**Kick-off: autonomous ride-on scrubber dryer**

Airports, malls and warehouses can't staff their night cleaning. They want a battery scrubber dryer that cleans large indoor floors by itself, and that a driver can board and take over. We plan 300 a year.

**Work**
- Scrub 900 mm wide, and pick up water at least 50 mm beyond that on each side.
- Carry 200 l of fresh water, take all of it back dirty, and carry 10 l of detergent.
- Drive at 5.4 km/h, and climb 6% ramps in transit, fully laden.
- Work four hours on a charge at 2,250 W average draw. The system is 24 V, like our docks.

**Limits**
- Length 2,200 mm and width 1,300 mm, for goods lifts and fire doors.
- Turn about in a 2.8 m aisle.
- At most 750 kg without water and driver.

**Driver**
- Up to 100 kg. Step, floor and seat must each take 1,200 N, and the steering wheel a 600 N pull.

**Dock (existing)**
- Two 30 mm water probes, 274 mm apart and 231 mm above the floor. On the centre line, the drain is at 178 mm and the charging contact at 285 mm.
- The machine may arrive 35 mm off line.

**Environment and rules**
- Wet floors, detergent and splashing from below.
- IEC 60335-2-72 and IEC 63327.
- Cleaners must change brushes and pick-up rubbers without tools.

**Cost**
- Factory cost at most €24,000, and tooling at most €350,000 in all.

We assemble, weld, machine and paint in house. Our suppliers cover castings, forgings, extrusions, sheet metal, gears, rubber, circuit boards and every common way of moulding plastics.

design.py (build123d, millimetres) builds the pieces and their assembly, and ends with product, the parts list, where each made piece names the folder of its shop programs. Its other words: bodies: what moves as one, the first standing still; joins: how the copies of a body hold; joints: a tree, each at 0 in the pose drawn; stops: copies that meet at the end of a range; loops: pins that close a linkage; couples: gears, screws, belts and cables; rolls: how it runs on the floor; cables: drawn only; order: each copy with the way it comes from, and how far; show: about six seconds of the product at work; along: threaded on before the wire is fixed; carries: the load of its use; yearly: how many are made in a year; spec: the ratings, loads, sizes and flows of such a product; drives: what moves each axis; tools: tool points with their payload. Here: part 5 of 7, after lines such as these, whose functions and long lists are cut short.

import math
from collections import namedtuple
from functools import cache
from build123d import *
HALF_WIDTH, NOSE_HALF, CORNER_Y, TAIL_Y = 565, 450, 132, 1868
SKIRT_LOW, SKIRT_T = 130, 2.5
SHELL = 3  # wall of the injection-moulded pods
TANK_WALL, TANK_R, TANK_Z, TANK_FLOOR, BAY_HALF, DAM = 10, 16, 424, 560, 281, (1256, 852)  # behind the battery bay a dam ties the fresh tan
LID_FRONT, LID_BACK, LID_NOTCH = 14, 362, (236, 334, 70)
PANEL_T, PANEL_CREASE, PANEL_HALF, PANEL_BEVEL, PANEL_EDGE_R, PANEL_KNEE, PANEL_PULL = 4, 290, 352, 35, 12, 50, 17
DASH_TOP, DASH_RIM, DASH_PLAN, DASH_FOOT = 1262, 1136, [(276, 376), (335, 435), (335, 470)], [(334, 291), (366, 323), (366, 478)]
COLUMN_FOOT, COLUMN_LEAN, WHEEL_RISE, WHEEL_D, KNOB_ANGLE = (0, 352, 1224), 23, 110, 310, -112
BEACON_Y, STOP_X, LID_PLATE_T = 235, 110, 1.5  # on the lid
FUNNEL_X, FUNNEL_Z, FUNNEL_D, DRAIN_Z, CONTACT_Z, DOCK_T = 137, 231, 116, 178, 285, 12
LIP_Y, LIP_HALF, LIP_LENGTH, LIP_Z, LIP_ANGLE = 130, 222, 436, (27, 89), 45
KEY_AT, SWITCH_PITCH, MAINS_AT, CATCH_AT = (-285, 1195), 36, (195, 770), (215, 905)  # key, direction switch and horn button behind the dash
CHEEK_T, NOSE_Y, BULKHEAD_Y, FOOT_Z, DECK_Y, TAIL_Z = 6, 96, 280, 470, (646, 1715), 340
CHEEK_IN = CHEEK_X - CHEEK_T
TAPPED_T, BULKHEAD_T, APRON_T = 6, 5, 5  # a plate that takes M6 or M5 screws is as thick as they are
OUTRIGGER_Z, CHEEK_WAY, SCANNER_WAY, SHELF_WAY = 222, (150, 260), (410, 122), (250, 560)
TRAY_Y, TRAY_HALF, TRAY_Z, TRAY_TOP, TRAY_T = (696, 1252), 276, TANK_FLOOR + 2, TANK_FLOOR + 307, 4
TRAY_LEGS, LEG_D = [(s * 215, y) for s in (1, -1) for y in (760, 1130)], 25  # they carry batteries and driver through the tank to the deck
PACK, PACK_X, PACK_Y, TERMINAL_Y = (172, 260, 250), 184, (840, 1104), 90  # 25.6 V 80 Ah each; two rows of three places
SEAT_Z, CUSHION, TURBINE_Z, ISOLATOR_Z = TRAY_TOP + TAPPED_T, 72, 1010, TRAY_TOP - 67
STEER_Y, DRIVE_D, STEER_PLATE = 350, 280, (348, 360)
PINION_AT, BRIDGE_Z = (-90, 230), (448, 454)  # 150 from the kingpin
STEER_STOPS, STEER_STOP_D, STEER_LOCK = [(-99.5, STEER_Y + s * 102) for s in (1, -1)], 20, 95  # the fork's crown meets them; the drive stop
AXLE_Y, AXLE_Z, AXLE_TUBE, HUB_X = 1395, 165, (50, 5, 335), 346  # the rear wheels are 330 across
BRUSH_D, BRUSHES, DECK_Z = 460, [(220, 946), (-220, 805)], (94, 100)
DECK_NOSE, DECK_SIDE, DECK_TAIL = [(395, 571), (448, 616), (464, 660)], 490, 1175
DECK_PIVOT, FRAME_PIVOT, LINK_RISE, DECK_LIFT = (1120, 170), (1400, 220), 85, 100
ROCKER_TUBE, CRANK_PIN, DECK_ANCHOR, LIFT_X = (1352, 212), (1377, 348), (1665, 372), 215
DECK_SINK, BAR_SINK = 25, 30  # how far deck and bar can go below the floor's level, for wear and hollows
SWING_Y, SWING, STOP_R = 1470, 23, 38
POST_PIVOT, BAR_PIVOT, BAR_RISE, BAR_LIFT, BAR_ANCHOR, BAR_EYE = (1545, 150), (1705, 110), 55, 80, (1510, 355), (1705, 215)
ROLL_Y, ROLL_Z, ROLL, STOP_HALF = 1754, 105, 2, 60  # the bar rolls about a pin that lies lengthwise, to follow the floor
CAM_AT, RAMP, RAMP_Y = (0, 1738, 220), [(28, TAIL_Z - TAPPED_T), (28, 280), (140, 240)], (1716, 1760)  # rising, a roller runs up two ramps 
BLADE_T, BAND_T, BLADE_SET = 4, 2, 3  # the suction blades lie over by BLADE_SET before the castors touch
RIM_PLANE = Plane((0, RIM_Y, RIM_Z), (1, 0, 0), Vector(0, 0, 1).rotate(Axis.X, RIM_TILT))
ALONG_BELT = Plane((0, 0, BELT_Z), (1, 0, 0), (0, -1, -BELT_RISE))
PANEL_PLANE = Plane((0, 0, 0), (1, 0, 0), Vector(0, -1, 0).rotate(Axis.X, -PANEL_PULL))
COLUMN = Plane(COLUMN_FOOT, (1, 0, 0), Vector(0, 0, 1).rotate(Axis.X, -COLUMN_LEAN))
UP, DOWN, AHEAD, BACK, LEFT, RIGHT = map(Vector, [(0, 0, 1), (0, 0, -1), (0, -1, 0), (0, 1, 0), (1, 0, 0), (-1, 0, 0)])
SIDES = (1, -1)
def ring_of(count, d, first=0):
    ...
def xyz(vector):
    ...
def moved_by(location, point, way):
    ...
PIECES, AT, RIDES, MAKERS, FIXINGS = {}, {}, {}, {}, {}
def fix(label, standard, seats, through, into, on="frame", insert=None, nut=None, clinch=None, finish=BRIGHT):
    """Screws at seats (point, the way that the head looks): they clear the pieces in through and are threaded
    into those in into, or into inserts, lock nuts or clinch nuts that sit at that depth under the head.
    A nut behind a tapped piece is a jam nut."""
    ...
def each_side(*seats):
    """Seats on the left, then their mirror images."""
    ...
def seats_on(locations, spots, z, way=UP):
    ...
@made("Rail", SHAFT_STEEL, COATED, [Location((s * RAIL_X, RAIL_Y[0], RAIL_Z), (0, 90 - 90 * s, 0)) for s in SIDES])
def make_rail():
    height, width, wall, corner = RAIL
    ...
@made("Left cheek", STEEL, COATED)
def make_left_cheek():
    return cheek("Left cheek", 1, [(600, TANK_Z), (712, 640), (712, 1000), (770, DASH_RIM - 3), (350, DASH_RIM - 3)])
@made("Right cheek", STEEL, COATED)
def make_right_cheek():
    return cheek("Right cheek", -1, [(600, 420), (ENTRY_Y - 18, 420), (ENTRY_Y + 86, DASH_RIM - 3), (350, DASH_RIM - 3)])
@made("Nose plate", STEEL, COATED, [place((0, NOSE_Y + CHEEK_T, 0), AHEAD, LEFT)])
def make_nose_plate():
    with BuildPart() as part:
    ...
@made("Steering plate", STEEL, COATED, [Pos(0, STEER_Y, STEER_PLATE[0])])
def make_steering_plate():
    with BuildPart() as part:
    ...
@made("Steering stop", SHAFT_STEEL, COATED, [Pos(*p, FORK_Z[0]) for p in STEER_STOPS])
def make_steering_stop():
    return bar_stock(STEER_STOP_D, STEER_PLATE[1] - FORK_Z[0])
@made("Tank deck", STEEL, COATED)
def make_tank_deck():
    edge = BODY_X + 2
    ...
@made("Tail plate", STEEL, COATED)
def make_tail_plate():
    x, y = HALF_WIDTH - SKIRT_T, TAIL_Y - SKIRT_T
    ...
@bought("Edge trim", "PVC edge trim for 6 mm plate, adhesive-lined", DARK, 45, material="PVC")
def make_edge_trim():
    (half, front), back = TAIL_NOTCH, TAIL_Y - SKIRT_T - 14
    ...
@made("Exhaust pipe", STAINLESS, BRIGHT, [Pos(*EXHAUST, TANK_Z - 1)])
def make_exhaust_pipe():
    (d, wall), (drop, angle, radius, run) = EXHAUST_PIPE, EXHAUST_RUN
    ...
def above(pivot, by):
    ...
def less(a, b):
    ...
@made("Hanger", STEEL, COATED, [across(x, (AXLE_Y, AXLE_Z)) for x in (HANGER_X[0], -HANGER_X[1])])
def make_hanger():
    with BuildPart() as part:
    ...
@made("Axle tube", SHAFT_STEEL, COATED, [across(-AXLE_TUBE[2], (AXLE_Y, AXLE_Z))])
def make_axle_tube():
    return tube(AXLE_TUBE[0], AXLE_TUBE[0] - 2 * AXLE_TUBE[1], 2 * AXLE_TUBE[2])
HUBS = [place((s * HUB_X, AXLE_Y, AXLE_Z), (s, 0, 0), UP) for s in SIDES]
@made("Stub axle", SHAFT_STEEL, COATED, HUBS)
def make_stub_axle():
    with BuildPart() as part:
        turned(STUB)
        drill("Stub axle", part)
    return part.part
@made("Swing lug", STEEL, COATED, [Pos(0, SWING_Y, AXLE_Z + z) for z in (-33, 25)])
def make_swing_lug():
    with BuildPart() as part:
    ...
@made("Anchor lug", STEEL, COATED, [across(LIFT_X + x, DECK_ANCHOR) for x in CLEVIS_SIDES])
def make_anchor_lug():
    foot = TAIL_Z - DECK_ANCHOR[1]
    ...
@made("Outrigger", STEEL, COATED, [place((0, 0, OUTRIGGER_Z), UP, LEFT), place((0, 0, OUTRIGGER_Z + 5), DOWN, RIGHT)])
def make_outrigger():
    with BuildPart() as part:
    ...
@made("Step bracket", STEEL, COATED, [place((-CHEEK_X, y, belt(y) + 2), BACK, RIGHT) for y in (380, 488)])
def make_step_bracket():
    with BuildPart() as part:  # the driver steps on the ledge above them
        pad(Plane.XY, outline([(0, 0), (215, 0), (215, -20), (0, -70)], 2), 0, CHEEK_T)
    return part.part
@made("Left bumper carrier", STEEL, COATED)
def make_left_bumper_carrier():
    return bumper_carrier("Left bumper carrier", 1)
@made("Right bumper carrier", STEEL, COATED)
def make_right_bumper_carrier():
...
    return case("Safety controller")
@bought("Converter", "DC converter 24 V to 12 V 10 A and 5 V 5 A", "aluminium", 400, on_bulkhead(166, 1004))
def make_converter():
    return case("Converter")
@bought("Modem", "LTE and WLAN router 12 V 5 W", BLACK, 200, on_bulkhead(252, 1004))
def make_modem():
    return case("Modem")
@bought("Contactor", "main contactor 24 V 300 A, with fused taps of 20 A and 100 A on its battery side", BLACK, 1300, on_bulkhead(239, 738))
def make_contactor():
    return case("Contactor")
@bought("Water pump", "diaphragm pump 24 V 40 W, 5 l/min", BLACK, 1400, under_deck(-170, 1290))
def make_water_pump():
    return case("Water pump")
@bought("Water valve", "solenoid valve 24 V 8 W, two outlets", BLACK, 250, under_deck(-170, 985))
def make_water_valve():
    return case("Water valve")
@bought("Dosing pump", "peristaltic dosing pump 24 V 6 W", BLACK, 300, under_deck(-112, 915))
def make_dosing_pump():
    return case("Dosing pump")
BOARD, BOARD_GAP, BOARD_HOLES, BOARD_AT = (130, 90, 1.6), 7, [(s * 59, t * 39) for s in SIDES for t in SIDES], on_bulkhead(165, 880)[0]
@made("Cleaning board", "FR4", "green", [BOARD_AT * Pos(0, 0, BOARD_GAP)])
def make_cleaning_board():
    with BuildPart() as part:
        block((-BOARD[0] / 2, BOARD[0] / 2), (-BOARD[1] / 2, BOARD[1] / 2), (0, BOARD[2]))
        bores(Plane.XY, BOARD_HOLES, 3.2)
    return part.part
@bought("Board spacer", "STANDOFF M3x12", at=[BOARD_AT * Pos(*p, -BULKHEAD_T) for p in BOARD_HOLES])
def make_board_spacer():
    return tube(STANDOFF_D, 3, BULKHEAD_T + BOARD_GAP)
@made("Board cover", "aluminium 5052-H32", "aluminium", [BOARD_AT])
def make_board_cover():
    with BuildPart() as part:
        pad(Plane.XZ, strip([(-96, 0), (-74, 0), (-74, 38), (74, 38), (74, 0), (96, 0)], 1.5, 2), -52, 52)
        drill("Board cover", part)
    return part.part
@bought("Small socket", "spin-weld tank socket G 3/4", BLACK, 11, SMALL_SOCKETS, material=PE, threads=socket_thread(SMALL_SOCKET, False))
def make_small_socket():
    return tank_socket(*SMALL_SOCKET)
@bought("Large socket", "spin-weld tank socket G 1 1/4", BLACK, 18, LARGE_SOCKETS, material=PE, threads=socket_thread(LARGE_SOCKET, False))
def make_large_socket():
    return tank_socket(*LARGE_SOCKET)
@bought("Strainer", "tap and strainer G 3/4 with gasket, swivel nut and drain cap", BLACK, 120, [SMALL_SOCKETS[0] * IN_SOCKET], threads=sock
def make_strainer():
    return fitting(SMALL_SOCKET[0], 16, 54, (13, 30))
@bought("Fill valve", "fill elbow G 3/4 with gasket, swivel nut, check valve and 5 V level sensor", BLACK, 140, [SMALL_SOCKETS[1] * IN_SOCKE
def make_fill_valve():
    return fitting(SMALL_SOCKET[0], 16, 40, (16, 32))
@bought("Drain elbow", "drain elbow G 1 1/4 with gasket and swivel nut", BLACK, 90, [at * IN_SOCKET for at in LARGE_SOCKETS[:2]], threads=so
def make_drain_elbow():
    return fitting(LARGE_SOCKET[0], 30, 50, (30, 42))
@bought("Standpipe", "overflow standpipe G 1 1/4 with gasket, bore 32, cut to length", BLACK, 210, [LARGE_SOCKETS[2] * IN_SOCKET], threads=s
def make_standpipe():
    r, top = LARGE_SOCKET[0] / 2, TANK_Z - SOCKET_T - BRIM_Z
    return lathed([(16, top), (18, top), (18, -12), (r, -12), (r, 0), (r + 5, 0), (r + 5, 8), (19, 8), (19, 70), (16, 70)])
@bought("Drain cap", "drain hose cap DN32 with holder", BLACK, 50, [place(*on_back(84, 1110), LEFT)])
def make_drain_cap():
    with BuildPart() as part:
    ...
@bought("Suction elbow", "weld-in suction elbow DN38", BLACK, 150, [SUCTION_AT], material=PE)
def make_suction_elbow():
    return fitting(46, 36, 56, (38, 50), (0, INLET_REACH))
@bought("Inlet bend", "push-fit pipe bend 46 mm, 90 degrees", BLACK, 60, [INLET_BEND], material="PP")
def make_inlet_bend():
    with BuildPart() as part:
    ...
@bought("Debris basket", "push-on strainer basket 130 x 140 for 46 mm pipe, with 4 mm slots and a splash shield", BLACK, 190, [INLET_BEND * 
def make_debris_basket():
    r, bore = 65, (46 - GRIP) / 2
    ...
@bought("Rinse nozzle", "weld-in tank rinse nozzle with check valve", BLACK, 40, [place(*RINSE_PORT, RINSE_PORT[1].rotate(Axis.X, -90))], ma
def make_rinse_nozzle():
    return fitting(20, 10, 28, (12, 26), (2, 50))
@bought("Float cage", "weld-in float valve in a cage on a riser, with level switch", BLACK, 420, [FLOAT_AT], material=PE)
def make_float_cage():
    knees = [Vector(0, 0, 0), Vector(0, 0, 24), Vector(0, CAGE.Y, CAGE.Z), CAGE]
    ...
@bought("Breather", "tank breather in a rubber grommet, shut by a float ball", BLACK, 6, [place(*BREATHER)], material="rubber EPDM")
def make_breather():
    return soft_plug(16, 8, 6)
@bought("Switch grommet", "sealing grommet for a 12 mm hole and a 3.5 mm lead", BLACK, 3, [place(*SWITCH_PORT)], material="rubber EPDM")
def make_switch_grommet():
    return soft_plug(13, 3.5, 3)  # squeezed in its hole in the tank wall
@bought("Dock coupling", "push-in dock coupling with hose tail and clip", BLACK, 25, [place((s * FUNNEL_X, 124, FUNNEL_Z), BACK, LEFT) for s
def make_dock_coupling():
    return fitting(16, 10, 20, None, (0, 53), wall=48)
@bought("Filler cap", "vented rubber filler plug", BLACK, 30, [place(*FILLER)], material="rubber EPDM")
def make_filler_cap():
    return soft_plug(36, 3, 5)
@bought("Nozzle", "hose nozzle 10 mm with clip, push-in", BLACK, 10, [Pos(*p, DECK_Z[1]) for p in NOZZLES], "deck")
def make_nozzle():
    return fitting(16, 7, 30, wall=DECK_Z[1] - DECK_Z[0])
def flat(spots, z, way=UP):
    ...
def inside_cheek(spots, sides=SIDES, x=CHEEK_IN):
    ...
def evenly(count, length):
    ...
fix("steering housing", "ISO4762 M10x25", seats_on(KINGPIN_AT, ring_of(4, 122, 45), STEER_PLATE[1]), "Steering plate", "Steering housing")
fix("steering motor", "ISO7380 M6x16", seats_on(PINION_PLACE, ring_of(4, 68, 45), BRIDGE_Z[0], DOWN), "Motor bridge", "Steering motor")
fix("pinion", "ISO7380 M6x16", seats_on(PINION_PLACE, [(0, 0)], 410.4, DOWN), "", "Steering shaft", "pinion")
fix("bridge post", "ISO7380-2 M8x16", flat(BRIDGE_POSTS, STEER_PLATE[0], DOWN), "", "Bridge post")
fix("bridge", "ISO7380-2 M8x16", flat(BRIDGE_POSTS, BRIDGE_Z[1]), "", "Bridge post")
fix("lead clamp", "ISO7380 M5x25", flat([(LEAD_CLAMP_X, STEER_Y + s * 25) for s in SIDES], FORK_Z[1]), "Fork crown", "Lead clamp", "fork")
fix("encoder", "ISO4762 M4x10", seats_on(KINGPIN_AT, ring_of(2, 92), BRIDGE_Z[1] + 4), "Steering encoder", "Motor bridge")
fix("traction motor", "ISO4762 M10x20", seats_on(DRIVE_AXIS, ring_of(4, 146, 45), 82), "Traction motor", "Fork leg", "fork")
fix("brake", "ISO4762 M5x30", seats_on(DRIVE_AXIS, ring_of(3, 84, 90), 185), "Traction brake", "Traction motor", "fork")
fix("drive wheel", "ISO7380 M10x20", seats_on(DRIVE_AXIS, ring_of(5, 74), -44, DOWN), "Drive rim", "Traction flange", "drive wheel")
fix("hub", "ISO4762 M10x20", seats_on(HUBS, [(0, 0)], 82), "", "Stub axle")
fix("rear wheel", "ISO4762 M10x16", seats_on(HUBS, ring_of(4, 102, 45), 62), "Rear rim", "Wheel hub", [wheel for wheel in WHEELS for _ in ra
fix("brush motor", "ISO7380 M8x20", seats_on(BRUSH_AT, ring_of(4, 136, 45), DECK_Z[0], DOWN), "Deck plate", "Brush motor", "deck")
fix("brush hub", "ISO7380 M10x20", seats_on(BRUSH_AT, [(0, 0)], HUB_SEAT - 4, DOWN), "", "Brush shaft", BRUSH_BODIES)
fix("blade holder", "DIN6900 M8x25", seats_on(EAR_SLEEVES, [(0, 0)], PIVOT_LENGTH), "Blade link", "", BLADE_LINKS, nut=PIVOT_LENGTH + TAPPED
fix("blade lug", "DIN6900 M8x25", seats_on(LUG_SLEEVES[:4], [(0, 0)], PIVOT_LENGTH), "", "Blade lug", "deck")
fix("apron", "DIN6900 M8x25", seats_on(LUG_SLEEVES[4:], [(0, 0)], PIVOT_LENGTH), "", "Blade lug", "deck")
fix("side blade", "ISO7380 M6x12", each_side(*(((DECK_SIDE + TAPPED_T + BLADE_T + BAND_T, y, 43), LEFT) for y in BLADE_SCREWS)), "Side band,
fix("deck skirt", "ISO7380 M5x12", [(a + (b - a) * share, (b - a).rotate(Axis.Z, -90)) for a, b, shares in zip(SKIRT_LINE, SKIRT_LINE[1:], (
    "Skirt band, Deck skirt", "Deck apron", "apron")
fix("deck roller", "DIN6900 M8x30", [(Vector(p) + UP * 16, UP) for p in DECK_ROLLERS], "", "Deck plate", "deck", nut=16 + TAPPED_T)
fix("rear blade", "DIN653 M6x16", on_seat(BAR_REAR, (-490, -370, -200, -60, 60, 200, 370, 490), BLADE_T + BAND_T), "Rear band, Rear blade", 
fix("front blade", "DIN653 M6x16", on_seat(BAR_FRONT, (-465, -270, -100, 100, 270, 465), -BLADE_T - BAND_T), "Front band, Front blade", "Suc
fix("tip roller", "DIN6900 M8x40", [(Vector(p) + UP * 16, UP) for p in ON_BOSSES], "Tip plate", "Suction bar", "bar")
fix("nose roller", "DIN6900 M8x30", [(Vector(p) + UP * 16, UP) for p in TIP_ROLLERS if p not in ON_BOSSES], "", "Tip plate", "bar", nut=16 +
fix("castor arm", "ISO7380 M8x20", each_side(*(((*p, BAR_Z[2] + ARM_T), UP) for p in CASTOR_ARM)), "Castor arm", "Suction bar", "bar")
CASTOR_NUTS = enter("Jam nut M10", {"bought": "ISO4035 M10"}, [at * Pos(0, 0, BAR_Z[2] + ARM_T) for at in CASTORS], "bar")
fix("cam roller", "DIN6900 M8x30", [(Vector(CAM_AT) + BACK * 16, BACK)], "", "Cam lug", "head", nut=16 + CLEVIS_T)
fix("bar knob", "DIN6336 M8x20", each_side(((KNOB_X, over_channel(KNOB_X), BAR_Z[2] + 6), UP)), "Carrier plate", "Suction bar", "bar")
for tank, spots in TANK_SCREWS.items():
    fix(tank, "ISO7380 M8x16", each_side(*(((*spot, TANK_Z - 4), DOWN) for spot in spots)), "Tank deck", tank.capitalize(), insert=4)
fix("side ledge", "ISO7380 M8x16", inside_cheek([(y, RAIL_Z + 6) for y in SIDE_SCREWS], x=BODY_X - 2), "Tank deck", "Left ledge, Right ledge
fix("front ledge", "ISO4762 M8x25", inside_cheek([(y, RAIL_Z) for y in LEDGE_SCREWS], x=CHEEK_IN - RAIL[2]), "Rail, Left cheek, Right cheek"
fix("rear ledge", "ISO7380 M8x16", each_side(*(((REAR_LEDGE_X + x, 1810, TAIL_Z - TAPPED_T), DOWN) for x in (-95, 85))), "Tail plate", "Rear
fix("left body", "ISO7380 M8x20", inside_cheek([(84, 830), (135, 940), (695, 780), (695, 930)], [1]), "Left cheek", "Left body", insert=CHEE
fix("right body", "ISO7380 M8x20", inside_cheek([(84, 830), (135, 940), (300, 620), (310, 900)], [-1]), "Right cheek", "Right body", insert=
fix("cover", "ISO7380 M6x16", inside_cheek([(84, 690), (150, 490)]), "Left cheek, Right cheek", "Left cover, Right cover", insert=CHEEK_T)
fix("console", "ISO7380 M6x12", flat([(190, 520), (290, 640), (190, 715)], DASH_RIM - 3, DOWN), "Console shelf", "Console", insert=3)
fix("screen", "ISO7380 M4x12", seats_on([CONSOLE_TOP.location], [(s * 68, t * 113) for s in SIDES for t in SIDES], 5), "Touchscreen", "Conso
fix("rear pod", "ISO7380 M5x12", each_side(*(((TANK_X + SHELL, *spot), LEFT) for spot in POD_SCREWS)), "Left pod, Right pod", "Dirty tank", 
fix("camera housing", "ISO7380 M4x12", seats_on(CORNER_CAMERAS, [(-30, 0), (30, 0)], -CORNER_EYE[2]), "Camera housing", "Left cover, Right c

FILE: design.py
fix("drain cap", "ISO7380 M5x12", seats_on(AT["Drain cap"], [(-29, 0), (29, 0)], 4), "Drain cap", "Dirty tank", insert=4)
# hinges
fix("door leaf", "ISO7380 M5x12", [moved_by(hinge, (-51, y, z), RIGHT) for hinge in DOOR_HINGES for y in (-34, -66) for z in (10, 38)], "Door leaf", "Door", "door", insert=5)
fix("door hinge", "ISO7380 M6x16", [moved_by(hinge, (CHEEK_IN - 471, -22, z), RIGHT) for hinge in DOOR_HINGES for z in (14, 46)], "Left cheek", "Door hinge")
fix("door catch", "ISO7380 M8x20", inside_cheek([CATCH_AT], [1]), "Left cheek", "Door catch")
fix("door strike", "ISO7380 M4x12", seats_on(AT["Door strike"], [(-22, 0), (22, 0)], 3), "Door strike", "Door", "door", insert=3)
fix("lid leaf", "ISO7380 M6x12", [moved_by(hinge, (x, 14, 40), BACK) for hinge in LID_HINGES for x in (68, 96)], "Lid leaf", "Lid", "lid", insert=4)
fix("guard hinge", "ISO7380 M6x12", [moved_by(hinge, (-52, 8, z), AHEAD) for hinge in GUARD_HINGES for z in (12, 48)], "Guard hinge", "Left ledge, Right ledge", insert=3)
fix("guard leaf", "ISO7380 M5x8", [moved_by(hinge, (-15, -11 - SKIRT_T, z), AHEAD) for hinge in GUARD_HINGES for z in (12, 48)], "Left guard, Right guard", "Guard leaf", [guard for guard in GUARDS for _ in range(4)])
fix("lid hinge", "ISO4762 M6x90", [moved_by(hinge, (22, -20, z), BACK) for hinge in LID_HINGES for z in (10, 70)], "Lid hinge", "Dirty tank", insert=80)
fix("beacon", "ISO7380 M5x12", seats_on([BEACON], ring_of(3, 54, 30), 4), "Beacon stalk, Lid plate", "Lid", "lid", insert=4 + LID_PLATE_T)
fix("lid plate", "ISO7380 M5x10", seats_on(AT["Lid plate"], [(-168, 275), (168, 275), (0, 58)], LID_PLATE_T), "Lid plate", "Lid", "lid", insert=LID_PLATE_T)
# skirt, dock and lip
fix("bumper", "ISO7380-2 M6x10", each_side(((282, 0, 240), AHEAD), ((426, 0, 240), AHEAD), ((HALF_WIDTH, 162, 262), LEFT), ((HALF_WIDTH, 365, 280), LEFT)), "Left bumper, Right bumper", "Left bumper carrier, Right bumper carrier")
fix("tail skirt", "ISO7380-2 M6x10", each_side(((HALF_WIDTH, 1699, 282), LEFT), ((385, TAIL_Y, 290), BACK), ((510, TAIL_Y, 290), BACK)), "Left tail skirt, Right tail skirt", "Tail plate")
fix("dock", "DIN6900 M6x25", seats_on([DOCK], DOCK_SCREWS, DOCK_T), "Dock plate", "Dock post", finish="blackened steel")
fix("dock peg", "ISO7380 M8x30", seats_on([DOCK], DOCK_PEGS, 0, DOWN), "Dock plate", "Dock peg")
fix("contact", "ISO7380 M4x16", seats_on([DOCK], [(s * 33, CONTACT_Z) for s in SIDES], DOCK_T + 4), "Charge contact", "Dock plate")
fix("drain", "ISO7380 M5x20", seats_on([DOCK], [(s * 22, DRAIN_Z - 31) for s in SIDES], 5 - DOCK_GAP), "Drain pipe, Nose plate", "Drain valve")
fix("lip holder", "ISO4762 M10x55", [((x, NOSE_Y, z), AHEAD) for x, z in LIP_POSTS], "Nose plate, Lip holder", "", nut=LIP_Y + TAPPED_T - NOSE_Y)
fix("lip stay", "ISO7380 M8x20", [moved_by(stay, (STAY / 2 + TAPPED_T, 0, 12), LEFT) for stay in AT["Lip stay"]], "Lip holder", "Lip stay")
fix("lip", "ISO7380 M6x12", seats_on(LIPS, [(x, LIP_Z[1] - 11) for x in evenly(5, 388)], BLADE_T + BAND_T), "Lip band, Lip blade", "Lip holder")
fix("front scanner", "ISO7380 M6x12", seats_on(SCANNERS[:2], [(0, -32), (0, 32)], 5), "Outrigger", "Scanner")
fix("rear scanner", "ISO4762 M6x55", seats_on(SCANNERS[2:], [(0, -32), (0, 32)], RISER[3] + TAPPED_T), "Tail plate", "Scanner")
fix("scanner guard", "ISO7380 M6x12", seats_on(SCANNERS[:2], [(-26, 82), (26, 82)], 5), "Outrigger", "Scanner guard")
# front panel, dash and cockpit
fix("front panel", "ISO7380-2 M6x12", [moved_by(tab, TAB_SEAT, BEVEL.rotate(Axis.Z, -90)) for tab in TABS], "Front panel", "Panel tab", clinch=PANEL_T + 3)
fix("lamp", "ISO7380 M4x12", seats_on([LAMP.location], [(-60, 0), (60, 0)], -PANEL_T, DOWN), "Front panel", "Work lamp")
fix("bulkhead", "ISO4762 M5x10", inside_cheek([(BULKHEAD_Y - 24, z) for z in (520, 760, 980)], x=CHEEK_IN - BULKHEAD_T), "Bulkhead", "Left cheek, Right cheek")
fix("footplate", "ISO7380 M5x8", [((x, BULKHEAD_Y + BULKHEAD_T + 3, FOOT_Z + 22), BACK) for x in (-220, -100, 100, 220)], "Footplate", "Bulkhead")
fix("pedal", "ISO7380 M6x12", seats_on(AT["Pedal"], [(-52, 0), (52, 0)], 4), "Pedal", "Footplate", clinch=7)
fix("column", "ISO7380 M8x25", [((x, DASH_WALL[0] + BULKHEAD_T, z), BACK) for x, z in COLUMN_BOLTS], "Bulkhead, Column plate", "", nut=BULKHEAD_T + COLUMN_PLATE_T)
fix("steering sensor", "ISO7380 M6x12", seats_on([COLUMN.location], [(-36, 0), (36, 0)], 0), "Column bracket", "Steering sensor")
fix("steering wheel", "ISO7380 M8x20", seats_on([COLUMN.location], [(0, 0)], 110), "Steering wheel", "Column shaft", "helm")
fix("dash", "ISO7380-2 M5x10", flat([(s * 226, 436) for s in SIDES], DASH_TOP), "Dash", "Bulkhead")
fix("pod", "ISO7380-2 M5x12", flat([(s * 42, 436) for s in SIDES], DASH_TOP + SHELL), "Sensor pod, Dash", "Bulkhead")
fix("lidar", "ISO7380 M4x12", seats_on([LIDAR_AT], LIDAR_EARS, -3 - LIDAR_GUARD_T, DOWN), "Lidar, Lidar guard", "Sensor pod", insert=3 + LIDAR_GUARD_T)
# battery bay
fix("tray", "ISO7380 M10x25", flat(TRAY_LEGS, TANK_Z - 4, DOWN), "Tank deck", "Tray leg")
fix("isolator", "ISO7380 M4x8", seats_on(AT["Isolator"], [(-54, -32), (54, -32)], 4), "Isolator", "Battery tray")
fix("hold-down", "TIE M6x255", flat([(s * PACK_X / 2, y) for s in SIDES for y in PACK_Y], PACK_TOP + HOLD_T), "Hold-down", "Battery nest")
fix("seat", "ISO7380 M8x16", flat([(s * 160, y) for s in SIDES for y in (760, 960)], TRAY_TOP, DOWN), "Seat plate", "Seat")
fix("seat plate", "ISO7380 M6x16", flat([(s * 250, y) for s in SIDES for y in (678, TRAY_Y[1] + 22)], SEAT_Z), "Seat plate", "Battery tray", clinch=TAPPED_T + TRAY_T)
fix("turbine", "ISO7380 M6x12", seats_on([TURBINE], ring_of(3, 116, 90), 3), "Turbine bracket", "Turbine")
fix("turbine bracket", "ISO7380 M6x8", flat([(s * 84, 1292) for s in SIDES], SEAT_Z + 3), "Turbine bracket", "Seat plate")
fix("filter box", "ISO7380 M5x12", [((s * 101, TURBINE.position.Y, z), AHEAD) for s in SIDES for z in (940, 1000)], "Turbine bracket", "Filter box")
fix("hood", "ISO7380 M6x8", flat([(s * 220, 1106) for s in SIDES], SEAT_Z + 3), "Turbine hood", "Seat plate")
# electronics and pumps
for unit, (width, height, *_) in UNITS.items():
    ears = [(s * (width / 2 + 8), t * (height / 2 - 12)) for s in SIDES for t in (SIDES if width * height > 20000 else [s])]
    fix(unit, "ISO7380 M4x8" if unit in CARRIERS else "ISO7380 M5x8", seats_on(AT[unit], ears, ear(unit)), unit, CARRIERS.get(unit, "Bulkhead"))
fix("horn", "ISO7380 M6x8", seats_on(AT["Horn"], [(-46, 0), (46, 0)], 3), "Horn", "Right cheek")
fix("mains inlet", "ISO7380 M4x10", seats_on(AT["Mains inlet"], [(0, -27), (0, 27)], 4), "Mains inlet", "Left cheek")
fix("earth", "ISO4762 M6x8", seats_on(AT["Earth lug"], [(0, 0)], LUG_T), "", "Left cheek")
fix("board", "ISO4762 M3x8", seats_on([BOARD_AT], BOARD_HOLES, BOARD_GAP + BOARD[2]), "", "")
fix("board cover", "ISO7380 M4x6", seats_on([BOARD_AT], [(-87, 0), (87, 0)], 1.5), "Board cover", "Bulkhead")


# ================================================================ what is joined, and the order of assembly
def copies(names):
    """The copies in a list of names; a piece's name stands for all of its copies."""
    return [copy for name in names.split(", ") for copy in ([f"{name}-{k + 1}" for k in range(len(AT[name]))] if name in AT else [name])]


def some(name, first, last):
    return ", ".join(f"{name}-{k}" for k in range(first, last + 1))


def where(copy):
    name, number = copy.rsplit("-", 1)
    return AT[name][int(number) - 1]


def axis_of(copy, local=UP):
    return moved_by(where(copy), (0, 0, 0), local)[1]


def joined(how, first, others):
    return [[copies(first)[0], other, how] for other in copies(others)]


def paired(how, firsts, others):
    return [[a, b, how] for a, b in zip(copies(firsts), copies(others), strict=True)]


def clinched(label):
    return ", ".join(FIXINGS[label].nuts)


def inserts():
    """Each insert with its moulding, and in a tank with the boss that it is pressed into."""
    return [(insert, copies(", ".join(f.into))[0 if at.X > 0 else -1], f.bosses[k:k + 1]) for f in FIXINGS.values() for k, (insert, (at, _)) in enumerate(zip(f.inserts, f.seats))]


JOINS = [
    *joined("weld", "Axle tube", "Hanger, Stub axle, Swing lug"), *paired("weld", "Rail", "Hanger"), *paired("weld", "Rail", "Left cheek, Right cheek"),
    *joined("weld", "Steering plate", "Rail, Steering stop"), *joined("weld", "Tank deck", "Rail, Exhaust pipe"), *joined("weld", "Tail plate", "Rail, Anchor lug, Centring ramp, Scanner riser"),
    *joined("weld", "Nose plate", "Left cheek, Right cheek, Drain hood, Dock post, Lip post"), *paired("weld", "Outrigger", "Left bumper carrier, Right bumper carrier"),
    *joined("weld", "Left cheek", "Outrigger-1, Can cradle, Console shelf, Panel tab-1, Panel tab-2, Panel tab-3, Panel tab-4"),
    *joined("weld", "Right cheek", "Outrigger-2, Step bracket, Panel tab-5, Panel tab-6, Panel tab-7, Panel tab-8"),
    *joined("weld", "Fork crown", "Kingpin, Fork leg, Fork gusset, Lead guard"), *joined("weld", "Fork leg", "Fork gusset, Lead guard"), *joined("weld", "Rocker tube", "Rocker arm, Crank"),
    *paired("weld", "Outrigger", "Lip stay"), *joined("weld", "Motor bridge", "Front gear guard, Rear gear guard"),
    *joined("weld", "Deck plate", "Deck tower, Blade lug, Blade stop"), *joined("weld", "Column plate", "Column bracket"), *joined("weld", "Post block", "Post plate"), *joined("weld", "Carrier plate", "Roll block"),
    *joined("weld", "Cam lug", "Carrier cheek"), *joined("weld", "Roll stop", "Carrier cheek"),
    *joined("press", "Steering housing", "Steering cup"), *joined("press", "Kingpin", "Steering cone, Gear key, Kingpin bush, Kingpin liner"), *joined("glue", "Tail plate", "Edge trim"),
    *paired("press", "Wheel hub-1, Wheel hub-1, Wheel hub-2, Wheel hub-2", "Wheel bearing outer"),
    *paired("press", "Rocker arm-1, Rocker arm-1, Rocker arm-2, Rocker arm-2, Deck link-1, Deck link-1, Deck link-2, Deck link-2, Post block, Post block", "Link bush"),
    *joined("press", "Bar link", some("Bar bush", 1, 4)), *joined("press", "Roll block", some("Bar bush", 5, 6)), *joined("press", "Post block", "Swing stop"),
    *joined("snap", "Deck plate", "Nozzle"), *[[f"Brush hub-{k // len(MAGNETS) + 1}", magnet, "glue"] for k, magnet in enumerate(copies("Brush magnet"))],
    *paired("magnet", "Brush ring", "Brush magnet-1, Brush magnet-7"), *paired("glue", "Left bumper carrier, Right bumper carrier", "Guard magnet"),
    *paired("press", "Panel tab", clinched("front panel")), *joined("press", "Footplate", clinched("pedal")), *joined("press", "Battery tray", clinched("seat plate")),
    *[[insert, [host, *boss][-1], "press"] for insert, host, boss in inserts()], *[[host, *boss, "weld"] for _, host, boss in inserts() if boss],
    *joined("weld", "Fresh tank", "Small socket, Large socket-3"), *joined("press", "Fresh tank", "Filler cap, Breather"),
    *joined("weld", "Dirty tank", "Large socket-1, Large socket-2, Suction elbow, Rinse nozzle, Float cage"), *joined("press", "Dirty tank", "Switch grommet"),
    *joined("press", "Inlet bend", "Suction elbow, Debris basket"), *joined("glue", "Filter box", "Turbine gasket"),
    *joined("weld", "Battery tray", "Tray leg, Battery nest"), *joined("snap", "Battery tray", "Bay grommet, Tray bushing"), *joined("weld", "Footplate", "Kingpin hood"), *joined("press", "Bulkhead", "Board spacer"),
    *[[f"Battery-{k // 2 + 1}", cap, "press"] for k, cap in enumerate(copies("Terminal cap"))],
    *joined("snap", "Left cover", some("Sonar", 1, 4)), *joined("snap", "Right cover", some("Sonar", 5, 8)), *paired("snap", "Left ledge, Right ledge", "Side light"),
    *joined("snap", "Bulkhead", "Bulkhead bushing"), *paired("snap", "Nose plate, Left cheek, Right cheek", "Middle bushing"), *joined("snap", "Seat plate", "Large bushing, Seat plate bushing"),
    *paired("snap", "Turbine hood, Console shelf, Footplate, Outrigger", "Small bushing, Scanner bushing"), *joined("snap", "Tank deck", "Light bushing"),
    *joined("glue", "Tank deck", "Cable clamp"), *paired("snap", "Dock funnel", "Dock coupling"), *joined("press", "Suction bar", "Hose cuff"),
    *joined("press", "Lid", "Hatch seal"), *joined("rests", "Dust filter", "Filter box"), *joined("snap", "Lid", "Lid grille"), *joined("glue", "Lid plate", "Antenna"),
    *paired("glue", "Left bumper, Right bumper, Front panel, Front panel", "Status light"), *joined("glue", "Front panel", "Badge plate, Lamp guard"),
    *paired("glue", "Sensor pod, Left pod, Right pod", "Front camera, Rear camera"), *paired("glue", "Camera housing", "Corner camera"), *joined("rests", "Detergent can", "Can cradle"),
]


def put(names, way=UP, travel=100, *more):
    """One step: from that way and so far, then on by further ways and travels."""
    names = [names] if names.startswith("@") else copies(names)
    if more:
        return [{"put": names, "path": [xyz(Vector(w).normalized() * t) for w, t in zip((way, *more[::2]), (travel, *more[1::2]))]}]
    return [{"put": names, "from": xyz(Vector(way).normalized()), "travel": travel}]


def along(names, local=UP, travel=40, *more):
    """Copies that each come along an axis of their own; those that share a way share a step."""
    ways = {}
    for copy in copies(names) if isinstance(names, str) else names:
        ways.setdefault(tuple(round(v, 3) + 0.0 for v in axis_of(copy, local)), []).append(copy)
    return [step for same in ways.values() for step in put(", ".join(same), axis_of(same[0], local), travel, *more)]


def screwed(labels, side=0, further=5):
    """The screws of those fixings, then their lock nuts; side: only those on the left (1) or right (-1)."""
    sets = [(f, parts, travel) for f in map(FIXINGS.get, labels.split(", ")) for parts, travel in ((f.screws, f.length + further), ([] if f.clinch else f.nuts, 20))]
    return [step for f, parts, travel in sets for step in along([part for part, (at, _) in zip(parts, f.seats) if at.X * side >= 0], UP, travel)]


def group(name, *steps):
    return [{"group": name, "steps": [step for some in steps for step in some]}]


def fitted(name, *steps):
    """A moulding gets its inserts, and what else is fitted to it on the bench."""
    copy = copies(name)[0]
    own = [(insert, boss) for insert, host, boss in inserts() if host == copy]
    return group(name, put(copy), along([b for _, boss in own for b in boss], UP, 30), along([insert for insert, _ in own], UP, 25), *steps)


def pinned(pins, clips, *path):
    return along(pins, DOWN, *path) + along(clips, RIGHT, 25)


def both(function):
    """The steps for the left, then those for the right."""
    return [step for side, title, n in ((1, "Left", 1), (-1, "Right", 2)) for step in function(side, title, n, Vector(side, 0, 0))]


def rear_wheel(side, title, n, out):
    inner, outer = (f"Wheel bearing inner-{k}, Wheel bearing outer-{k}" for k in (2 * n - 1, 2 * n))
    return (group(f"{title} hub", put(f"Wheel hub-{n}"), put(inner, -out, 30), put(f"Bearing sleeve-{n}", out, 80), put(outer, out, 30)) + put(f"@{title} hub", out)
            + put(f"End washer-{n}", out, 20) + screwed("hub", side) + put(f"Rear tyre-{n}, Rear rim-{n}", out, 120) + screwed("rear wheel", side))


def brush_drive(side, title, n, out):
    return (put(f"Brush motor-{n}, Brush shaft-{n}") + screwed("brush motor", side)
            + group(f"{title} brush hub", put(f"Brush hub-{n}"), put(some("Brush magnet", 6 * n - 5, 6 * n), DOWN)) + put(f"@{title} brush hub", DOWN)
            + put(f"End washer-{n + 2}", DOWN, 20) + screwed("brush hub", side) + put(f"Brush-{n}, Brush ring-{n}", DOWN, 60))


def side_blade(side, title, n, out):
    pair = [some(name, first + 2 * n - 1, first + 2 * n) for name, first in (("Blade link", 0), ("Pivot sleeve", 0), ("Pivot sleeve", len(LUGS)))]
    return (group(f"{title} blade", put(f"Blade holder-{n}"), put(f"Side blade-{n}", out, 30), put(f"Side band-{n}", out, 30), screwed("side blade", side),
                  put(pair[2], out, 20), put(pair[0], -out, 20), screwed("blade holder", side), put(pair[1], out, 20))
            + put(f"@{title} blade", out, 60) + screwed("blade lug", side))


def rolled_on(first, last):
    return along(some("Roller", first, last)) + along(some("Roller sleeve", first, last))


def corner_cover(side, title, n, out):
    sight = axis_of(f"Corner camera-{n}")
    return (fitted(f"{title} cover", along(some("Sonar", 4 * n - 3, 4 * n), UP, 20), put(f"Camera housing-{n}", AHEAD, 80), screwed("camera housing", side),
                   put(f"Corner camera-{n}", sight, 20)) + put(f"@{title} cover", out, 200) + screwed("cover", side))


def side_ledge(side, title, n, out):
    hinges = [step for k in (2 * n - 1, 2 * n) for step in put(f"Guard hinge-{k}, Guard leaf-{k}", DOWN, 40)]
    return fitted(f"{title} ledge", along(f"Side light-{n}", UP, 20), hinges, screwed("guard hinge", side)) + put(f"@{title} ledge", out, 150) + screwed("side ledge", side)


def rear_end(side, title, n, out):
    return (fitted(f"Rear ledge-{n}") + put(f"@Rear ledge-{n}", BACK, 150) + screwed("rear ledge", side)
            + group(f"{title} pod", put(f"{title} pod"), put(f"Rear camera-{n}", -axis_of(f"Rear camera-{n}"), 4, Vector(-side, -0.5, 0), 90))
            + put(f"@{title} pod", out) + screwed("rear pod", side))


def skirt(side, title, n, out):
    return (group(f"{title} bumper", put(f"{title} bumper"), put(f"Status light-{n}", BACK, 20)) + put(f"@{title} bumper", ALONG_BELT.z_dir, 600) + screwed("bumper", side)
            + put(f"{title} guard", DOWN, 20, out, 80) + screwed("guard leaf", side) + put(f"{title} tail skirt", BACK, 250) + screwed("tail skirt", side))


def units(names, *path):
    return [step for name in names for step in put(name, *path) + screwed(name)]


CORNERED = {"Charger": RIGHT * 40, "Contactor": RIGHT * 40, "Navigation computer": LEFT * 40, "Steering drive": LEFT * 10}  # these go in first, past the panel's tabs and the steering motor
ORDER = [
    # the frame is welded and coated
    *put("Axle tube"), *put("Swing lug-1", DOWN), *put("Swing lug-2"), *both(lambda s, title, n, out: put(f"Hanger-{n}", out) + put(f"Stub axle-{n}", out) + put(f"Rail-{n}", out)),
    *put("Steering plate"), *put("Steering stop"), *put("Tail plate", BACK, 300), *put("Centring ramp, Scanner riser", DOWN), *put("Anchor lug"), *put("Tank deck"), *put("Exhaust pipe", DOWN), *put("Nose plate", AHEAD), *put("Drain hood, Dock post", AHEAD), *put("Lip post", BACK),
    *both(lambda s, title, n, out: put(f"{title} cheek", out) + put(f"Outrigger-{n}", out) + put(f"{title} bumper carrier", out) + put(f"Lip stay-{n}", DOWN)),
    *put("Step bracket", RIGHT, 10, UP, 100), *put("Panel tab", AHEAD, 250), *along(clinched("front panel"), UP, 10), *put("Can cradle", RIGHT, 200), *put("Console shelf"),
    # scanners, front ledge and drain valve
    *along("Middle bushing, Scanner bushing-1, Scanner bushing-2, Light bushing, Small bushing-2, Guard magnet", UP, 20), *put("Cable clamp", DOWN, 20, BACK, 60, DOWN, 300), *put("Mains inlet", LEFT),
    *put("Edge trim", BACK, 120), *put("Horn", LEFT, 30, DOWN, 200), *screwed("horn"),
    *along("Earth lock washer"), *along("Earth lug"), *screwed("mains inlet, earth"),
    *put("Scanner", DOWN, 150), *screwed("front scanner, rear scanner"), *put("Scanner guard", DOWN, 150), *screwed("scanner guard"),
    *fitted("Front ledge"), *put("@Front ledge", AHEAD, 650), *screwed("front ledge", further=150), *put("Drain valve", BACK, 60, DOWN, 200), *put("Drain pipe", AHEAD), *screwed("drain"),
    # steering and traction
    *group("Steering head", put("Steering housing"), put("Steering cup-1, Steering cone-1", DOWN, 30), put("Steering cup-2, Steering cone-2", UP, 30)),
    *put("@Steering head", DOWN), *screwed("steering housing"), *put("Bridge post"), *screwed("bridge post"),
    *group("Fork", put("Fork crown"), put("Kingpin"), put("Fork leg", DOWN), put("Fork gusset", LEFT), put("Kingpin liner", DOWN, 60), put("Lead guard", DOWN), put("Lead clamp", DOWN), screwed("lead clamp"),
           put("Traction motor, Traction flange", LEFT, 150), screwed("traction motor"),
           put("Traction brake", LEFT), screwed("brake"), put("Drive tyre, Drive rim", RIGHT, 150), screwed("drive wheel")),
    *put("@Fork", DOWN, 400), *along("Gear key", LEFT, 20), *put("Steering gear"), *put("Kingpin nut"),
    *group("Steering drive unit", put("Motor bridge"), put("Front gear guard, Rear gear guard", DOWN), put("Steering motor, Steering shaft"), screwed("steering motor"), put("Pinion", DOWN), put("Pinion washer", DOWN), screwed("pinion")),
    *put("@Steering drive unit"), *screwed("bridge"), *put("Steering encoder, Encoder sleeve"), *screwed("encoder"), *along("Set screw"), *put("Kingpin bush"),
    # left and right of the cockpit
    *both(corner_cover), *both(lambda s, title, n, out: fitted(f"{title} body") + put(f"@{title} body", out, 200) + screwed(f"{title.lower()} body", further=150)),
    *put("Detergent can", UP, 15, LEFT, 300), *put("Door catch", LEFT), *screwed("door catch"),
    *fitted("Door", *(put(f"Door hinge-{n}, Door leaf-{n}", BACK, 80) for n in (1, 2)), screwed("door leaf"), along("Door strike"), screwed("door strike")), *put("@Door", LEFT, 200), *screwed("door hinge"),
    *group("Bulkhead", put("Bulkhead"), along("Board spacer", DOWN, 20), along("Bulkhead bushing", UP, 20),
           group("Column", put("Column plate"), put("Column bracket", AHEAD), put("Steering sensor, Column shaft", -COLUMN.z_dir, 130), screwed("steering sensor")), put("@Column", AHEAD), along(FIXINGS["column"].screws, UP, 30),
           put(", ".join(FIXINGS["column"].nuts[::2]), AHEAD, 14, DOWN, 10, AHEAD, 150), put(", ".join(FIXINGS["column"].nuts[1::2]), AHEAD, 14, UP, 80)),
    *put("@Bulkhead", UP, 900), *screwed("bulkhead"),
    *group("Footplate", put("Footplate"), put("Kingpin hood"), along(clinched("pedal")), along("Small bushing-3", UP, 20), put("Pedal"), screwed("pedal")), *put("@Footplate", UP, 6, BACK, 1500),
    *along(FIXINGS["footplate"].screws, UP, 20, UP, 450, BACK, 500),
    # the tray is set into the fresh tank on the bench; batteries go in from above
    *group("Tray", put("Battery tray"), put("Tray leg", DOWN), put("Battery nest", UP, 400), along(clinched("seat plate")), along("Bay grommet, Tray bushing"), along("Isolator"), screwed("isolator")),
    *fitted("Fresh tank", along("Filler cap, Breather, Small socket, Large socket-3"), put("@Tray", UP, 900)), *put("@Fresh tank", UP, 5, BACK, 1300), *screwed("fresh tank, tray"),
    *put(some("Battery", 1, 3), UP, 200, BACK, 100, UP, 300), *put(some("Battery", 4, 5), UP, 400), *put("Terminal cap"), *put("Hold-down"), *screwed("hold-down"),
    *fitted("Console", along("Touchscreen"), screwed("screen")), *put("@Console", UP, 300), *screwed("console"),
    *group("Seat", put("Seat plate"), along("Large bushing, Seat plate bushing", UP, 20), put("Seat"), screwed("seat")), *put("@Seat", UP, 12, BACK, 900), *screwed("seat plate"),
    *group("Turbine", put("Turbine bracket"), put("Turbine", AHEAD), screwed("turbine"), put("Filter box", BACK), screwed("filter box"), put("Turbine gasket", BACK)), *put("@Turbine", UP, 300), *screwed("turbine bracket"),
    *fitted("Dirty tank", put("Float cage", BACK, 200, UP, 300), along("Large socket-1, Large socket-2, Switch grommet"), along("Suction elbow, Drain elbow-2, Rinse nozzle", UP, 160), along("Drain cap"), screwed("drain cap"),
            along("Inlet bend", RIGHT, 30, UP, 250), along("Debris basket", UP, 26, Vector(-100, -20, 0), 102, RIM_PLANE.z_dir, 400)),
    *put("@Dirty tank", UP, 5, BACK, 700), *screwed("dirty tank"),
    *put("Turbine hood", UP, 300), *screwed("hood"), *along("Small bushing-1", UP, 20), *put("Dust filter", UP, 250),
    *both(side_ledge), *put("Strainer, Fill valve, Drain elbow-1", DOWN), *put("Standpipe", DOWN, 800), *units(CARRIERS, DOWN), *both(rear_end),
    *fitted("Lid", *(put(f"Lid hinge-{n}, Lid leaf-{n}", RIM_PLANE.z_dir, 120) for n in (1, 2)), screwed("lid leaf"), along("Lid grille"), along("Hatch seal", DOWN),
            along("Lid plate"), screwed("lid plate"), along("Antenna"), along("Beacon stalk"), screwed("beacon"),
            along("Beacon base"), along("Beacon lens"), along("Stop base-2", UP, 60), along("Stop button-2")),
    *put("@Lid", RIM_PLANE.z_dir, 200), *screwed("lid hinge"),
    # rear wheels, deck lift and brush deck
    *both(rear_wheel),
    *[step for n in (1, 2) for step in group(f"Deck link {n}", put(f"Deck link-{n}"), along(f"Link bush-{2 * n + 3}, Link bush-{2 * n + 4}", DOWN, 20)) + put(f"@Deck link {n}", AHEAD, 150, DOWN, 300)],
    *put("Shim pack-2, Shim pack-4", AHEAD, 100), *pinned("Link pin-2, Link pin-4", "Clip 12-2, Clip 12-4", 34), *put("Deck actuator, Deck rod", AHEAD, 60, DOWN, 100, BACK, 300, DOWN, 300), *pinned("Clevis pin-1", "Clip 9-1", 100, DOWN, 400),
    *group("Rocker", put("Rocker tube"), put("Crank", LEFT), put("Rocker arm-1", LEFT), put("Rocker arm-2", RIGHT), along(some("Link bush", 1, 4), DOWN, 20)),
    *put("@Rocker", AHEAD, 56, DOWN, 400), *put("Shim pack-1, Shim pack-3", BACK, 100), *pinned("Link pin-1, Link pin-3", "Clip 12-1, Clip 12-3", 34), *pinned("Clevis pin-2", "Clip 9-2", 55, AHEAD, 100, DOWN, 400),
    *group("Deck", put("Deck plate"), put("Deck tower, Blade lug"), along("Blade stop"), rolled_on(1, 2), screwed("deck roller"),
           group("Apron", put("Deck apron"), put("Deck skirt", AHEAD), put("Skirt band", AHEAD), screwed("deck skirt"), put(some("Pivot sleeve", 5, 6), AHEAD, 20)), put("@Apron", AHEAD), screwed("apron"),
           both(brush_drive), both(side_blade), put("Nozzle")),
    *put("@Deck", DOWN, 350), *put(some("Shim pack", 5, 8), BACK, 120, DOWN, 300), *pinned(some("Link pin", 5, 8), some("Clip 12", 5, 8), 34, BACK, 120, DOWN, 300),
    # suction bar
    *group("Post", put("Post block"), put("Post plate-1", LEFT), put("Post plate-2", RIGHT), along(some("Link bush", 9, 10), DOWN, 20)), *put("@Post", BACK, 100, DOWN, 300),
    *put("Swing stop", UP, 75), *pinned("Swing pin", "Clip 12-9", 75),
    *group("Bar link", put("Bar link"), along(some("Bar bush", 1, 4), DOWN, 20)), *put("@Bar link", BACK), *put("Pitch link", BACK),
    *put("Bar actuator, Bar rod", BACK, 34.5, LEFT, 100, DOWN, 300), *pinned(some("Clevis pin", 3, 5), some("Clip 9", 3, 5), 80, DOWN, 400),
    *group("Head", put("Cam lug"), put("Carrier cheek-1", LEFT), put("Carrier cheek-2", RIGHT), put("Roll stop", BACK), rolled_on(9, 9), screwed("cam roller"),
           group("Carrier", put("Carrier plate"), put("Roll block"), along(some("Bar bush", 5, 6), DOWN, 20)), put("@Carrier", DOWN), pinned("Clevis pin-9", "Clip 9-9", 55)),
    *put("@Head", BACK, 150), *pinned(some("Clevis pin", 6, 8), some("Clip 9", 6, 8), 55),
    *group("Suction bar", put("Suction bar"), put("Rear blade", BACK), put("Rear band", BACK), screwed("rear blade"), put("Front blade", DOWN), put("Front band", DOWN), screwed("front blade"),
           put("Tip plate"), rolled_on(3, 8), screwed("tip roller, nose roller"), put("Castor arm"), screwed("castor arm"),
           *(put(f"Castor fork-{n}, Castor wheel-{n}", DOWN) for n in (1, 2)), along(CASTOR_NUTS), put("Hose cuff")),
    *put("@Suction bar", DOWN, 150), *screwed("bar knob"),
    # lip, dock and skirt
    *put("Dock funnel", AHEAD, 150), *put("Dock coupling", BACK, 70, DOWN, 300),
    *group("Lip", put("Lip holder"), *(along(f"Lip blade-{n}") + along(f"Lip band-{n}") for n in (1, 2, 3)), screwed("lip")),
    *put("@Lip", DOWN, 150), *screwed("lip holder, lip stay"),
    *group("Dock", put("Dock plate"), put("Dock peg", AHEAD), screwed("dock peg"), put("Charge contact", AHEAD), screwed("contact")), *put("@Dock", AHEAD), *screwed("dock"), *both(skirt),
    # electronics, dash and front panel
    *[step for unit, aside in CORNERED.items() for step in units([unit], AHEAD, 20, aside, aside.length, AHEAD, 300)],
    *units([unit for unit in UNITS if unit not in CARRIERS | CORNERED], AHEAD, 100), *put("Cleaning board", AHEAD), *screwed("board"), *put("Board cover", AHEAD), *screwed("board cover"),
    *group("Dash", put("Dash"), put("Stop base-1"), put("Stop button-1"), along("Key switch, Direction switch, Horn button", UP, 60), along("Ring nut", DOWN, 40)), *put("@Dash", UP, 250), *screwed("dash"),
    *group("Front panel", put("Front panel"), put("Status light-3, Status light-4", BACK, 20), put("Badge plate", AHEAD), put("Lamp guard", AHEAD), put("Work lamp", AHEAD), screwed("lamp")),
    *put("@Front panel", PANEL_PLANE.z_dir, 350), *screwed("front panel"),
    *fitted("Sensor pod", put("Front camera", -POD_CAMERA.z_dir, 10, DOWN, 150), put("Lidar guard", DOWN), put("Lidar", AHEAD), screwed("lidar")), *put("@Sensor pod", UP, 12, COLUMN.z_dir, 26, UP, 250), *screwed("pod"),
    *put("Steering wheel", COLUMN.z_dir), *screwed("steering wheel"),
]


# ================================================================ what moves
def hinge(name, on, moves, at, axis, **more):
    return {"name": name, "type": "hinge", "on": on, "moves": moves, "at": xyz(at), "axis": xyz(axis), **more}


def pivot(name, on, moves, point, x=0):
    return hinge(name, on, moves, (x, *point), LEFT)


def stroke(name, unit, x, anchor, eye, travel):
    return {"name": name, "type": "slide", "on": f"{unit} actuator", "moves": f"{unit} rod", "at": [x, *eye], "axis": xyz(Vector(0, *less(anchor, eye)).normalized()), "range": travel}


def hinged(name, on, copy, swing, holds_by):
    return hinge(name, on, name, where(copy).position, axis_of(copy), range=[0, swing], holds_by=holds_by)


JOINTS = [
    hinge("steering", "frame", "fork", (0, STEER_Y, STEER_PLATE[1]), UP, range=[-STEER_LOCK, STEER_LOCK]), hinge("pinion", "frame", "pinion", (*PINION_AT, GEAR_Z[1]), UP),
    hinge("traction", "fork", "drive wheel", (0, STEER_Y, DRIVE_D / 2), LEFT), *(hinge(wheel, "frame", wheel, hub.position, LEFT) for wheel, hub in zip(WHEELS, HUBS)),
    pivot("rocker", "frame", "rocker", FRAME_PIVOT), pivot("deck level", "rocker", "deck", DECK_PIVOT),
    *(pivot(link, "frame", link, above(FRAME_PIVOT, LINK_RISE), x + 5) for link, x in zip(("left link", "right link"), LINK_SIDES)),
    pivot("deck anchor", "frame", "deck actuator", DECK_ANCHOR, LIFT_X), stroke("deck lift", "deck", LIFT_X, DECK_ANCHOR, CRANK_PIN, DECK_STROKE),
    *(hinge(link, "deck", link, where(copy).position, LEFT, **({"range": BLADE_TURNS} if "front" in link else {})) for link, copy in zip(BLADE_LINKS, copies("Blade link"))),
    *(hinge(blade, link, blade, ear.position, LEFT) for blade, link, ear in zip(BLADES, BLADE_LINKS[::2], EAR_SLEEVES[::2])),
    {"name": "apron", "type": "slide", "on": "deck", "moves": "apron", "at": [0, *APRON_PIVOTS[0][1:]], "axis": xyz(UP), "range": [0, DECK_SINK], "holds_by": "load"},  # the floor lifts it, and it falls back
    *(hinge(brush, "deck", brush, (*at, DECK_Z[1]), UP) for brush, at in zip(BRUSH_BODIES, BRUSHES)),
    hinge("bar swing", "frame", "post", (0, SWING_Y, AXLE_Z), UP, range=[-SWING, SWING]),
    pivot("lower link", "post", "lower link", POST_PIVOT), pivot("upper link", "post", "upper link", above(POST_PIVOT, BAR_RISE)), pivot("bar level", "lower link", "head", BAR_PIVOT),
    pivot("bar anchor", "post", "bar actuator", BAR_ANCHOR), stroke("bar lift", "bar", 0, BAR_ANCHOR, BAR_EYE, BAR_STROKE),
    hinge("bar roll", "head", "bar", (0, ROLL_Y, ROLL_Z), BACK, range=[-ROLL, ROLL], after={"bar lift": BAR_STROKE[1]}),  # lowered, it rolls only as far as the floor is uneven
    hinge("cam roller", "head", "cam", CAM_AT, BACK),
    *(hinge(castor, "bar", castor, at.position + Vector(0, CASTOR_TRAIL, CASTOR_Z), LEFT) for castor, at in zip(CASTOR_BODIES, CASTORS)),
    hinge("helm", "frame", "helm", COLUMN_FOOT, COLUMN.z_dir, holds_by=["Steering sensor-1", "Column shaft-1"]),  # by wire: no couple joins it to the fork
    hinged("door", "frame", "Door hinge-1", DOOR_SWING, ["Door hinge-1", "Door leaf-1"]), hinged("lid", "frame", "Lid hinge-1", LID_SWING, ["Lid hinge-1", "Lid leaf-1"]),
    hinged("left guard", "frame", "Guard hinge-1", GUARD_SWING, ["Guard hinge-1", "Guard leaf-1"]), hinged("right guard", "frame", "Guard hinge-3", GUARD_SWING, ["Guard hinge-3", "Guard leaf-3"]),
]
LOOPS = [{"between": [a, b], "at": [x, *point], "axis": [1, 0, 0]} for a, b, x, point in (
    ("left link", "deck", LINK_SIDES[0] + 5, above(DECK_PIVOT, LINK_RISE)), ("right link", "deck", LINK_SIDES[1] + 5, above(DECK_PIVOT, LINK_RISE)), ("deck rod", "rocker", LIFT_X, CRANK_PIN),
    ("upper link", "head", 0, above(BAR_PIVOT, BAR_RISE)), ("bar rod", "head", 0, BAR_EYE),
    *((link, blade, s * DECK_SIDE, BLADE_EARS[1]) for link, blade, s in zip(BLADE_LINKS[1::2], BLADES, SIDES)))]
END_STOPS = {"bar roll": "Roll stop-1, Carrier plate-1", "deck lift": "Deck actuator-1, Deck rod-1", "bar lift": "Bar actuator-1, Bar rod-1", "bar swing": "Swing lug-2, Swing stop-1", "door": "Door hinge-1, Door leaf-1",
             "apron": "Deck apron-1, Pivot sleeve-5", "left guard": "Guard hinge-1, Guard leaf-1", "right guard": "Guard hinge-3, Guard leaf-3"}
SINGLE_STOPS = [("lid", 0, "Hatch seal-1, Dirty tank-1"), ("lid", LID_SWING, "Lid hinge-1, Lid leaf-1"), *(("steering", s * STEER_LOCK, f"Fork crown-1, Steering stop-{n}") for n, s in enumerate(SIDES, 1)),
                *((link, BLADE_TURNS[0], f"Blade link-{2 * n - 1}, Blade stop-{n}") for n, link in enumerate(BLADE_LINKS[::2], 1)),
                *((link, BLADE_TURNS[1], f"Blade holder-{n}, {FIXINGS['blade lug'].screws[2 * n - 1]}") for n, link in enumerate(BLADE_LINKS[::2], 1))]


# ================================================================ cables and hoses
PLUS, LEAD, SIGNAL, EARTH, HOSE = "red rubber", "black rubber", "grey rubber", "#8fb52a plastic", "#33353a plastic"


def lead(d, finish, *way, bend=5):
    """A cable in straight runs with round corners. It starts on the frame; after a body's name it rides on that body, and hangs free in between."""
    runs, through = [("frame", [])], []
    for item in way:
        runs.append((item, [])) if isinstance(item, str) else runs[-1][1].append(Vector(item))
    for body, points in runs[not runs[0][1]:]:
        ways = [(b - a).normalized() for a, b in zip(points, points[1:])]
        turns = [0, *(math.tan(math.radians(m.get_angle(n)) / 2) for m, n in zip(ways, ways[1:])), 0]
        room = [(b - a).length / max(s + t, 0.001) for a, b, s, t in zip(points, points[1:], turns, turns[1:])]
        spots = [(points[0], ways[0])]
        for corner, m, n, turn, before, after in zip(points[1:], ways, ways[1:], turns[1:], room, room[1:]):
            reach = turn * min(bend * d, 0.96 * before, 0.96 * after)
            spots += [(corner - m * reach, m), (corner + n * reach, n)] if reach > 0.5 else []
        through += [[body, [round(v, 2) for v in at], xyz(heading)] for at, heading in [*spots, (points[-1], ways[-1])]]
    return {"d": d, "finish": finish, "through": through}


def on(copy, *point):
    return moved_by(where(copy), point, UP)[0]


def into_brush_motor(n):
    return [on(f"Brush motor-{n}", *(Vector(45, 0, 250) + LEFT.rotate(Axis.Z, BRUSH_ENTRY[n - 1]) * (62 + out))) for out in (BRUSH_SLACK, 0)]

def socket(unit, plug):
    if unit == "Cleaning board":
        return on("Cleaning board-1", *BOARD_SOCKETS[plug - 1], BOARD[2] + 1.5)
    return on(f"{unit}-1", *sockets(unit)[plug])


def out_of(unit, plug, y):
    """From a socket on the bulkhead forward to the plane y."""
    start = socket(unit, plug)
    if unit == "Cleaning board":  # from under its cover
        return [start, start + AHEAD * 17, start + Vector(0, -17, math.copysign(26, BOARD_SOCKETS[plug - 1][1])), Vector(start.X, y, start.Z + math.copysign(26, BOARD_SOCKETS[plug - 1][1]))]
    return [start, Vector(start.X, y, start.Z)]


def plugged(finish, unit, plug, y, *way, **more):
    """A cable from a socket, of the size that the socket takes."""
    return lead(UNITS[unit][4][plug] if unit in UNITS else 3.5, finish, *out_of(unit, plug, y), *way, **more)


def link(finish, first, second, y):
    return plugged(finish, *first, y, *out_of(*second, y)[::-1])


def to_bay(y, x, dz=0):
    """Under the footplate, up behind it, and through the grommet into the battery bay."""
    return [(x, y, 600), (x, y, 446), (x, 604, 446), (x, 668, 560), (x, 668, BAY_Z + dz)]


def to_rear(y, x):
    return [(x, y, 600), (x, y, DUCT_Z)]


def to_flank(y, x, dy, dz):
    """Down behind the nose plate, to leave through the cheek."""
    return [(x, y, 600), (x, y, 480), (x, CHEEK_WAY[0] + dy, 400), (x, CHEEK_WAY[0] + dy, CHEEK_WAY[1] + dz)]


def to_dash(y, x):
    """Up the bulkhead's slope, and over its corner."""
    return [(x, y, 1040), (x, 300, 1105), (x, 370, 1150)]


def terminal(pack, pole, way):
    return on(f"Battery-{pack}", 0, TERMINAL_Y * pole, BAY_Z - TRAY_FLOOR) + way * POST_D / 2


def pack_plug(pack, number, rise=0):
    return on(f"Battery-{pack}", *PACK_PLUGS[number], PACK[2] + 6 + rise)


def chained(d, first, second, depth, *between):
    """From the tail of one push-in sensor to the next one's."""
    return lead(d, SIGNAL, on(first, 1.5, 0, -depth), on(first, 1.5, 0, -depth - 14), *between, on(second, -1.5, 0, -depth - 14), on(second, -1.5, 0, -depth))


def up_to_hood(x, dx, dy):
    """Over the packs, through the seat plate and out of the turbine's hood."""
    return [(x, 760, BAY_Z), (x, 820, BAY_Z + 18), (x, LID_WAY[1] + dy, BAY_Z + 18), (x, LID_WAY[1] + dy, 1060), (HOOD_WAY[0] + dx, HOOD_WAY[1] + dy, 1060), (HOOD_WAY[0] + dx, HOOD_WAY[1] + dy, 1140)]


def into_lid(dx, dz, *end):
    return ["lid", *(on_rim(*p) for p in [(HOOD_WAY[0] + dx, LID_FRONT - 4, 58 + dz), (HOOD_WAY[0] + dx, 100, 58 + dz), *end])]


def down_kingpin(plug, y, dx, dy, rise, lane, end):
    """Through the bulkhead's strain relief, then free for 550 under the hood and down the hollow kingpin: 165 degrees of twist a metre at full lock. Then inside the guard to the clamp."""
    z, side = PHASE_WAY[1] + rise, STEER_Y + lane
    return plugged(LEAD, "Traction drive", plug, y, (dx, y, 800), (dx, y, z), (dx, STEER_Y + dy, z), (dx, STEER_Y + dy, z - 30), "fork", (dx, STEER_Y + dy, 345), (dx, STEER_Y + dy, LEAD_Z),
                   (56, side, LEAD_Z), (end[0], side, LEAD_Z), (end[0], side, end[1]), bend=3.2)


def to_screen(finish, unit, y, aside):
    x, back = SHELF_WAY[0] + aside, SHELF_WAY[1]
    return plugged(finish, unit, "screen", y, *to_dash(y, 265 + aside), (265 + aside, 420, 1140), (x, 470, 1105), (x, back, 1105), (x, back, 1175), *(CONSOLE_TOP.from_local_coords((aside, 0, z)) for z in (-40, 0)))
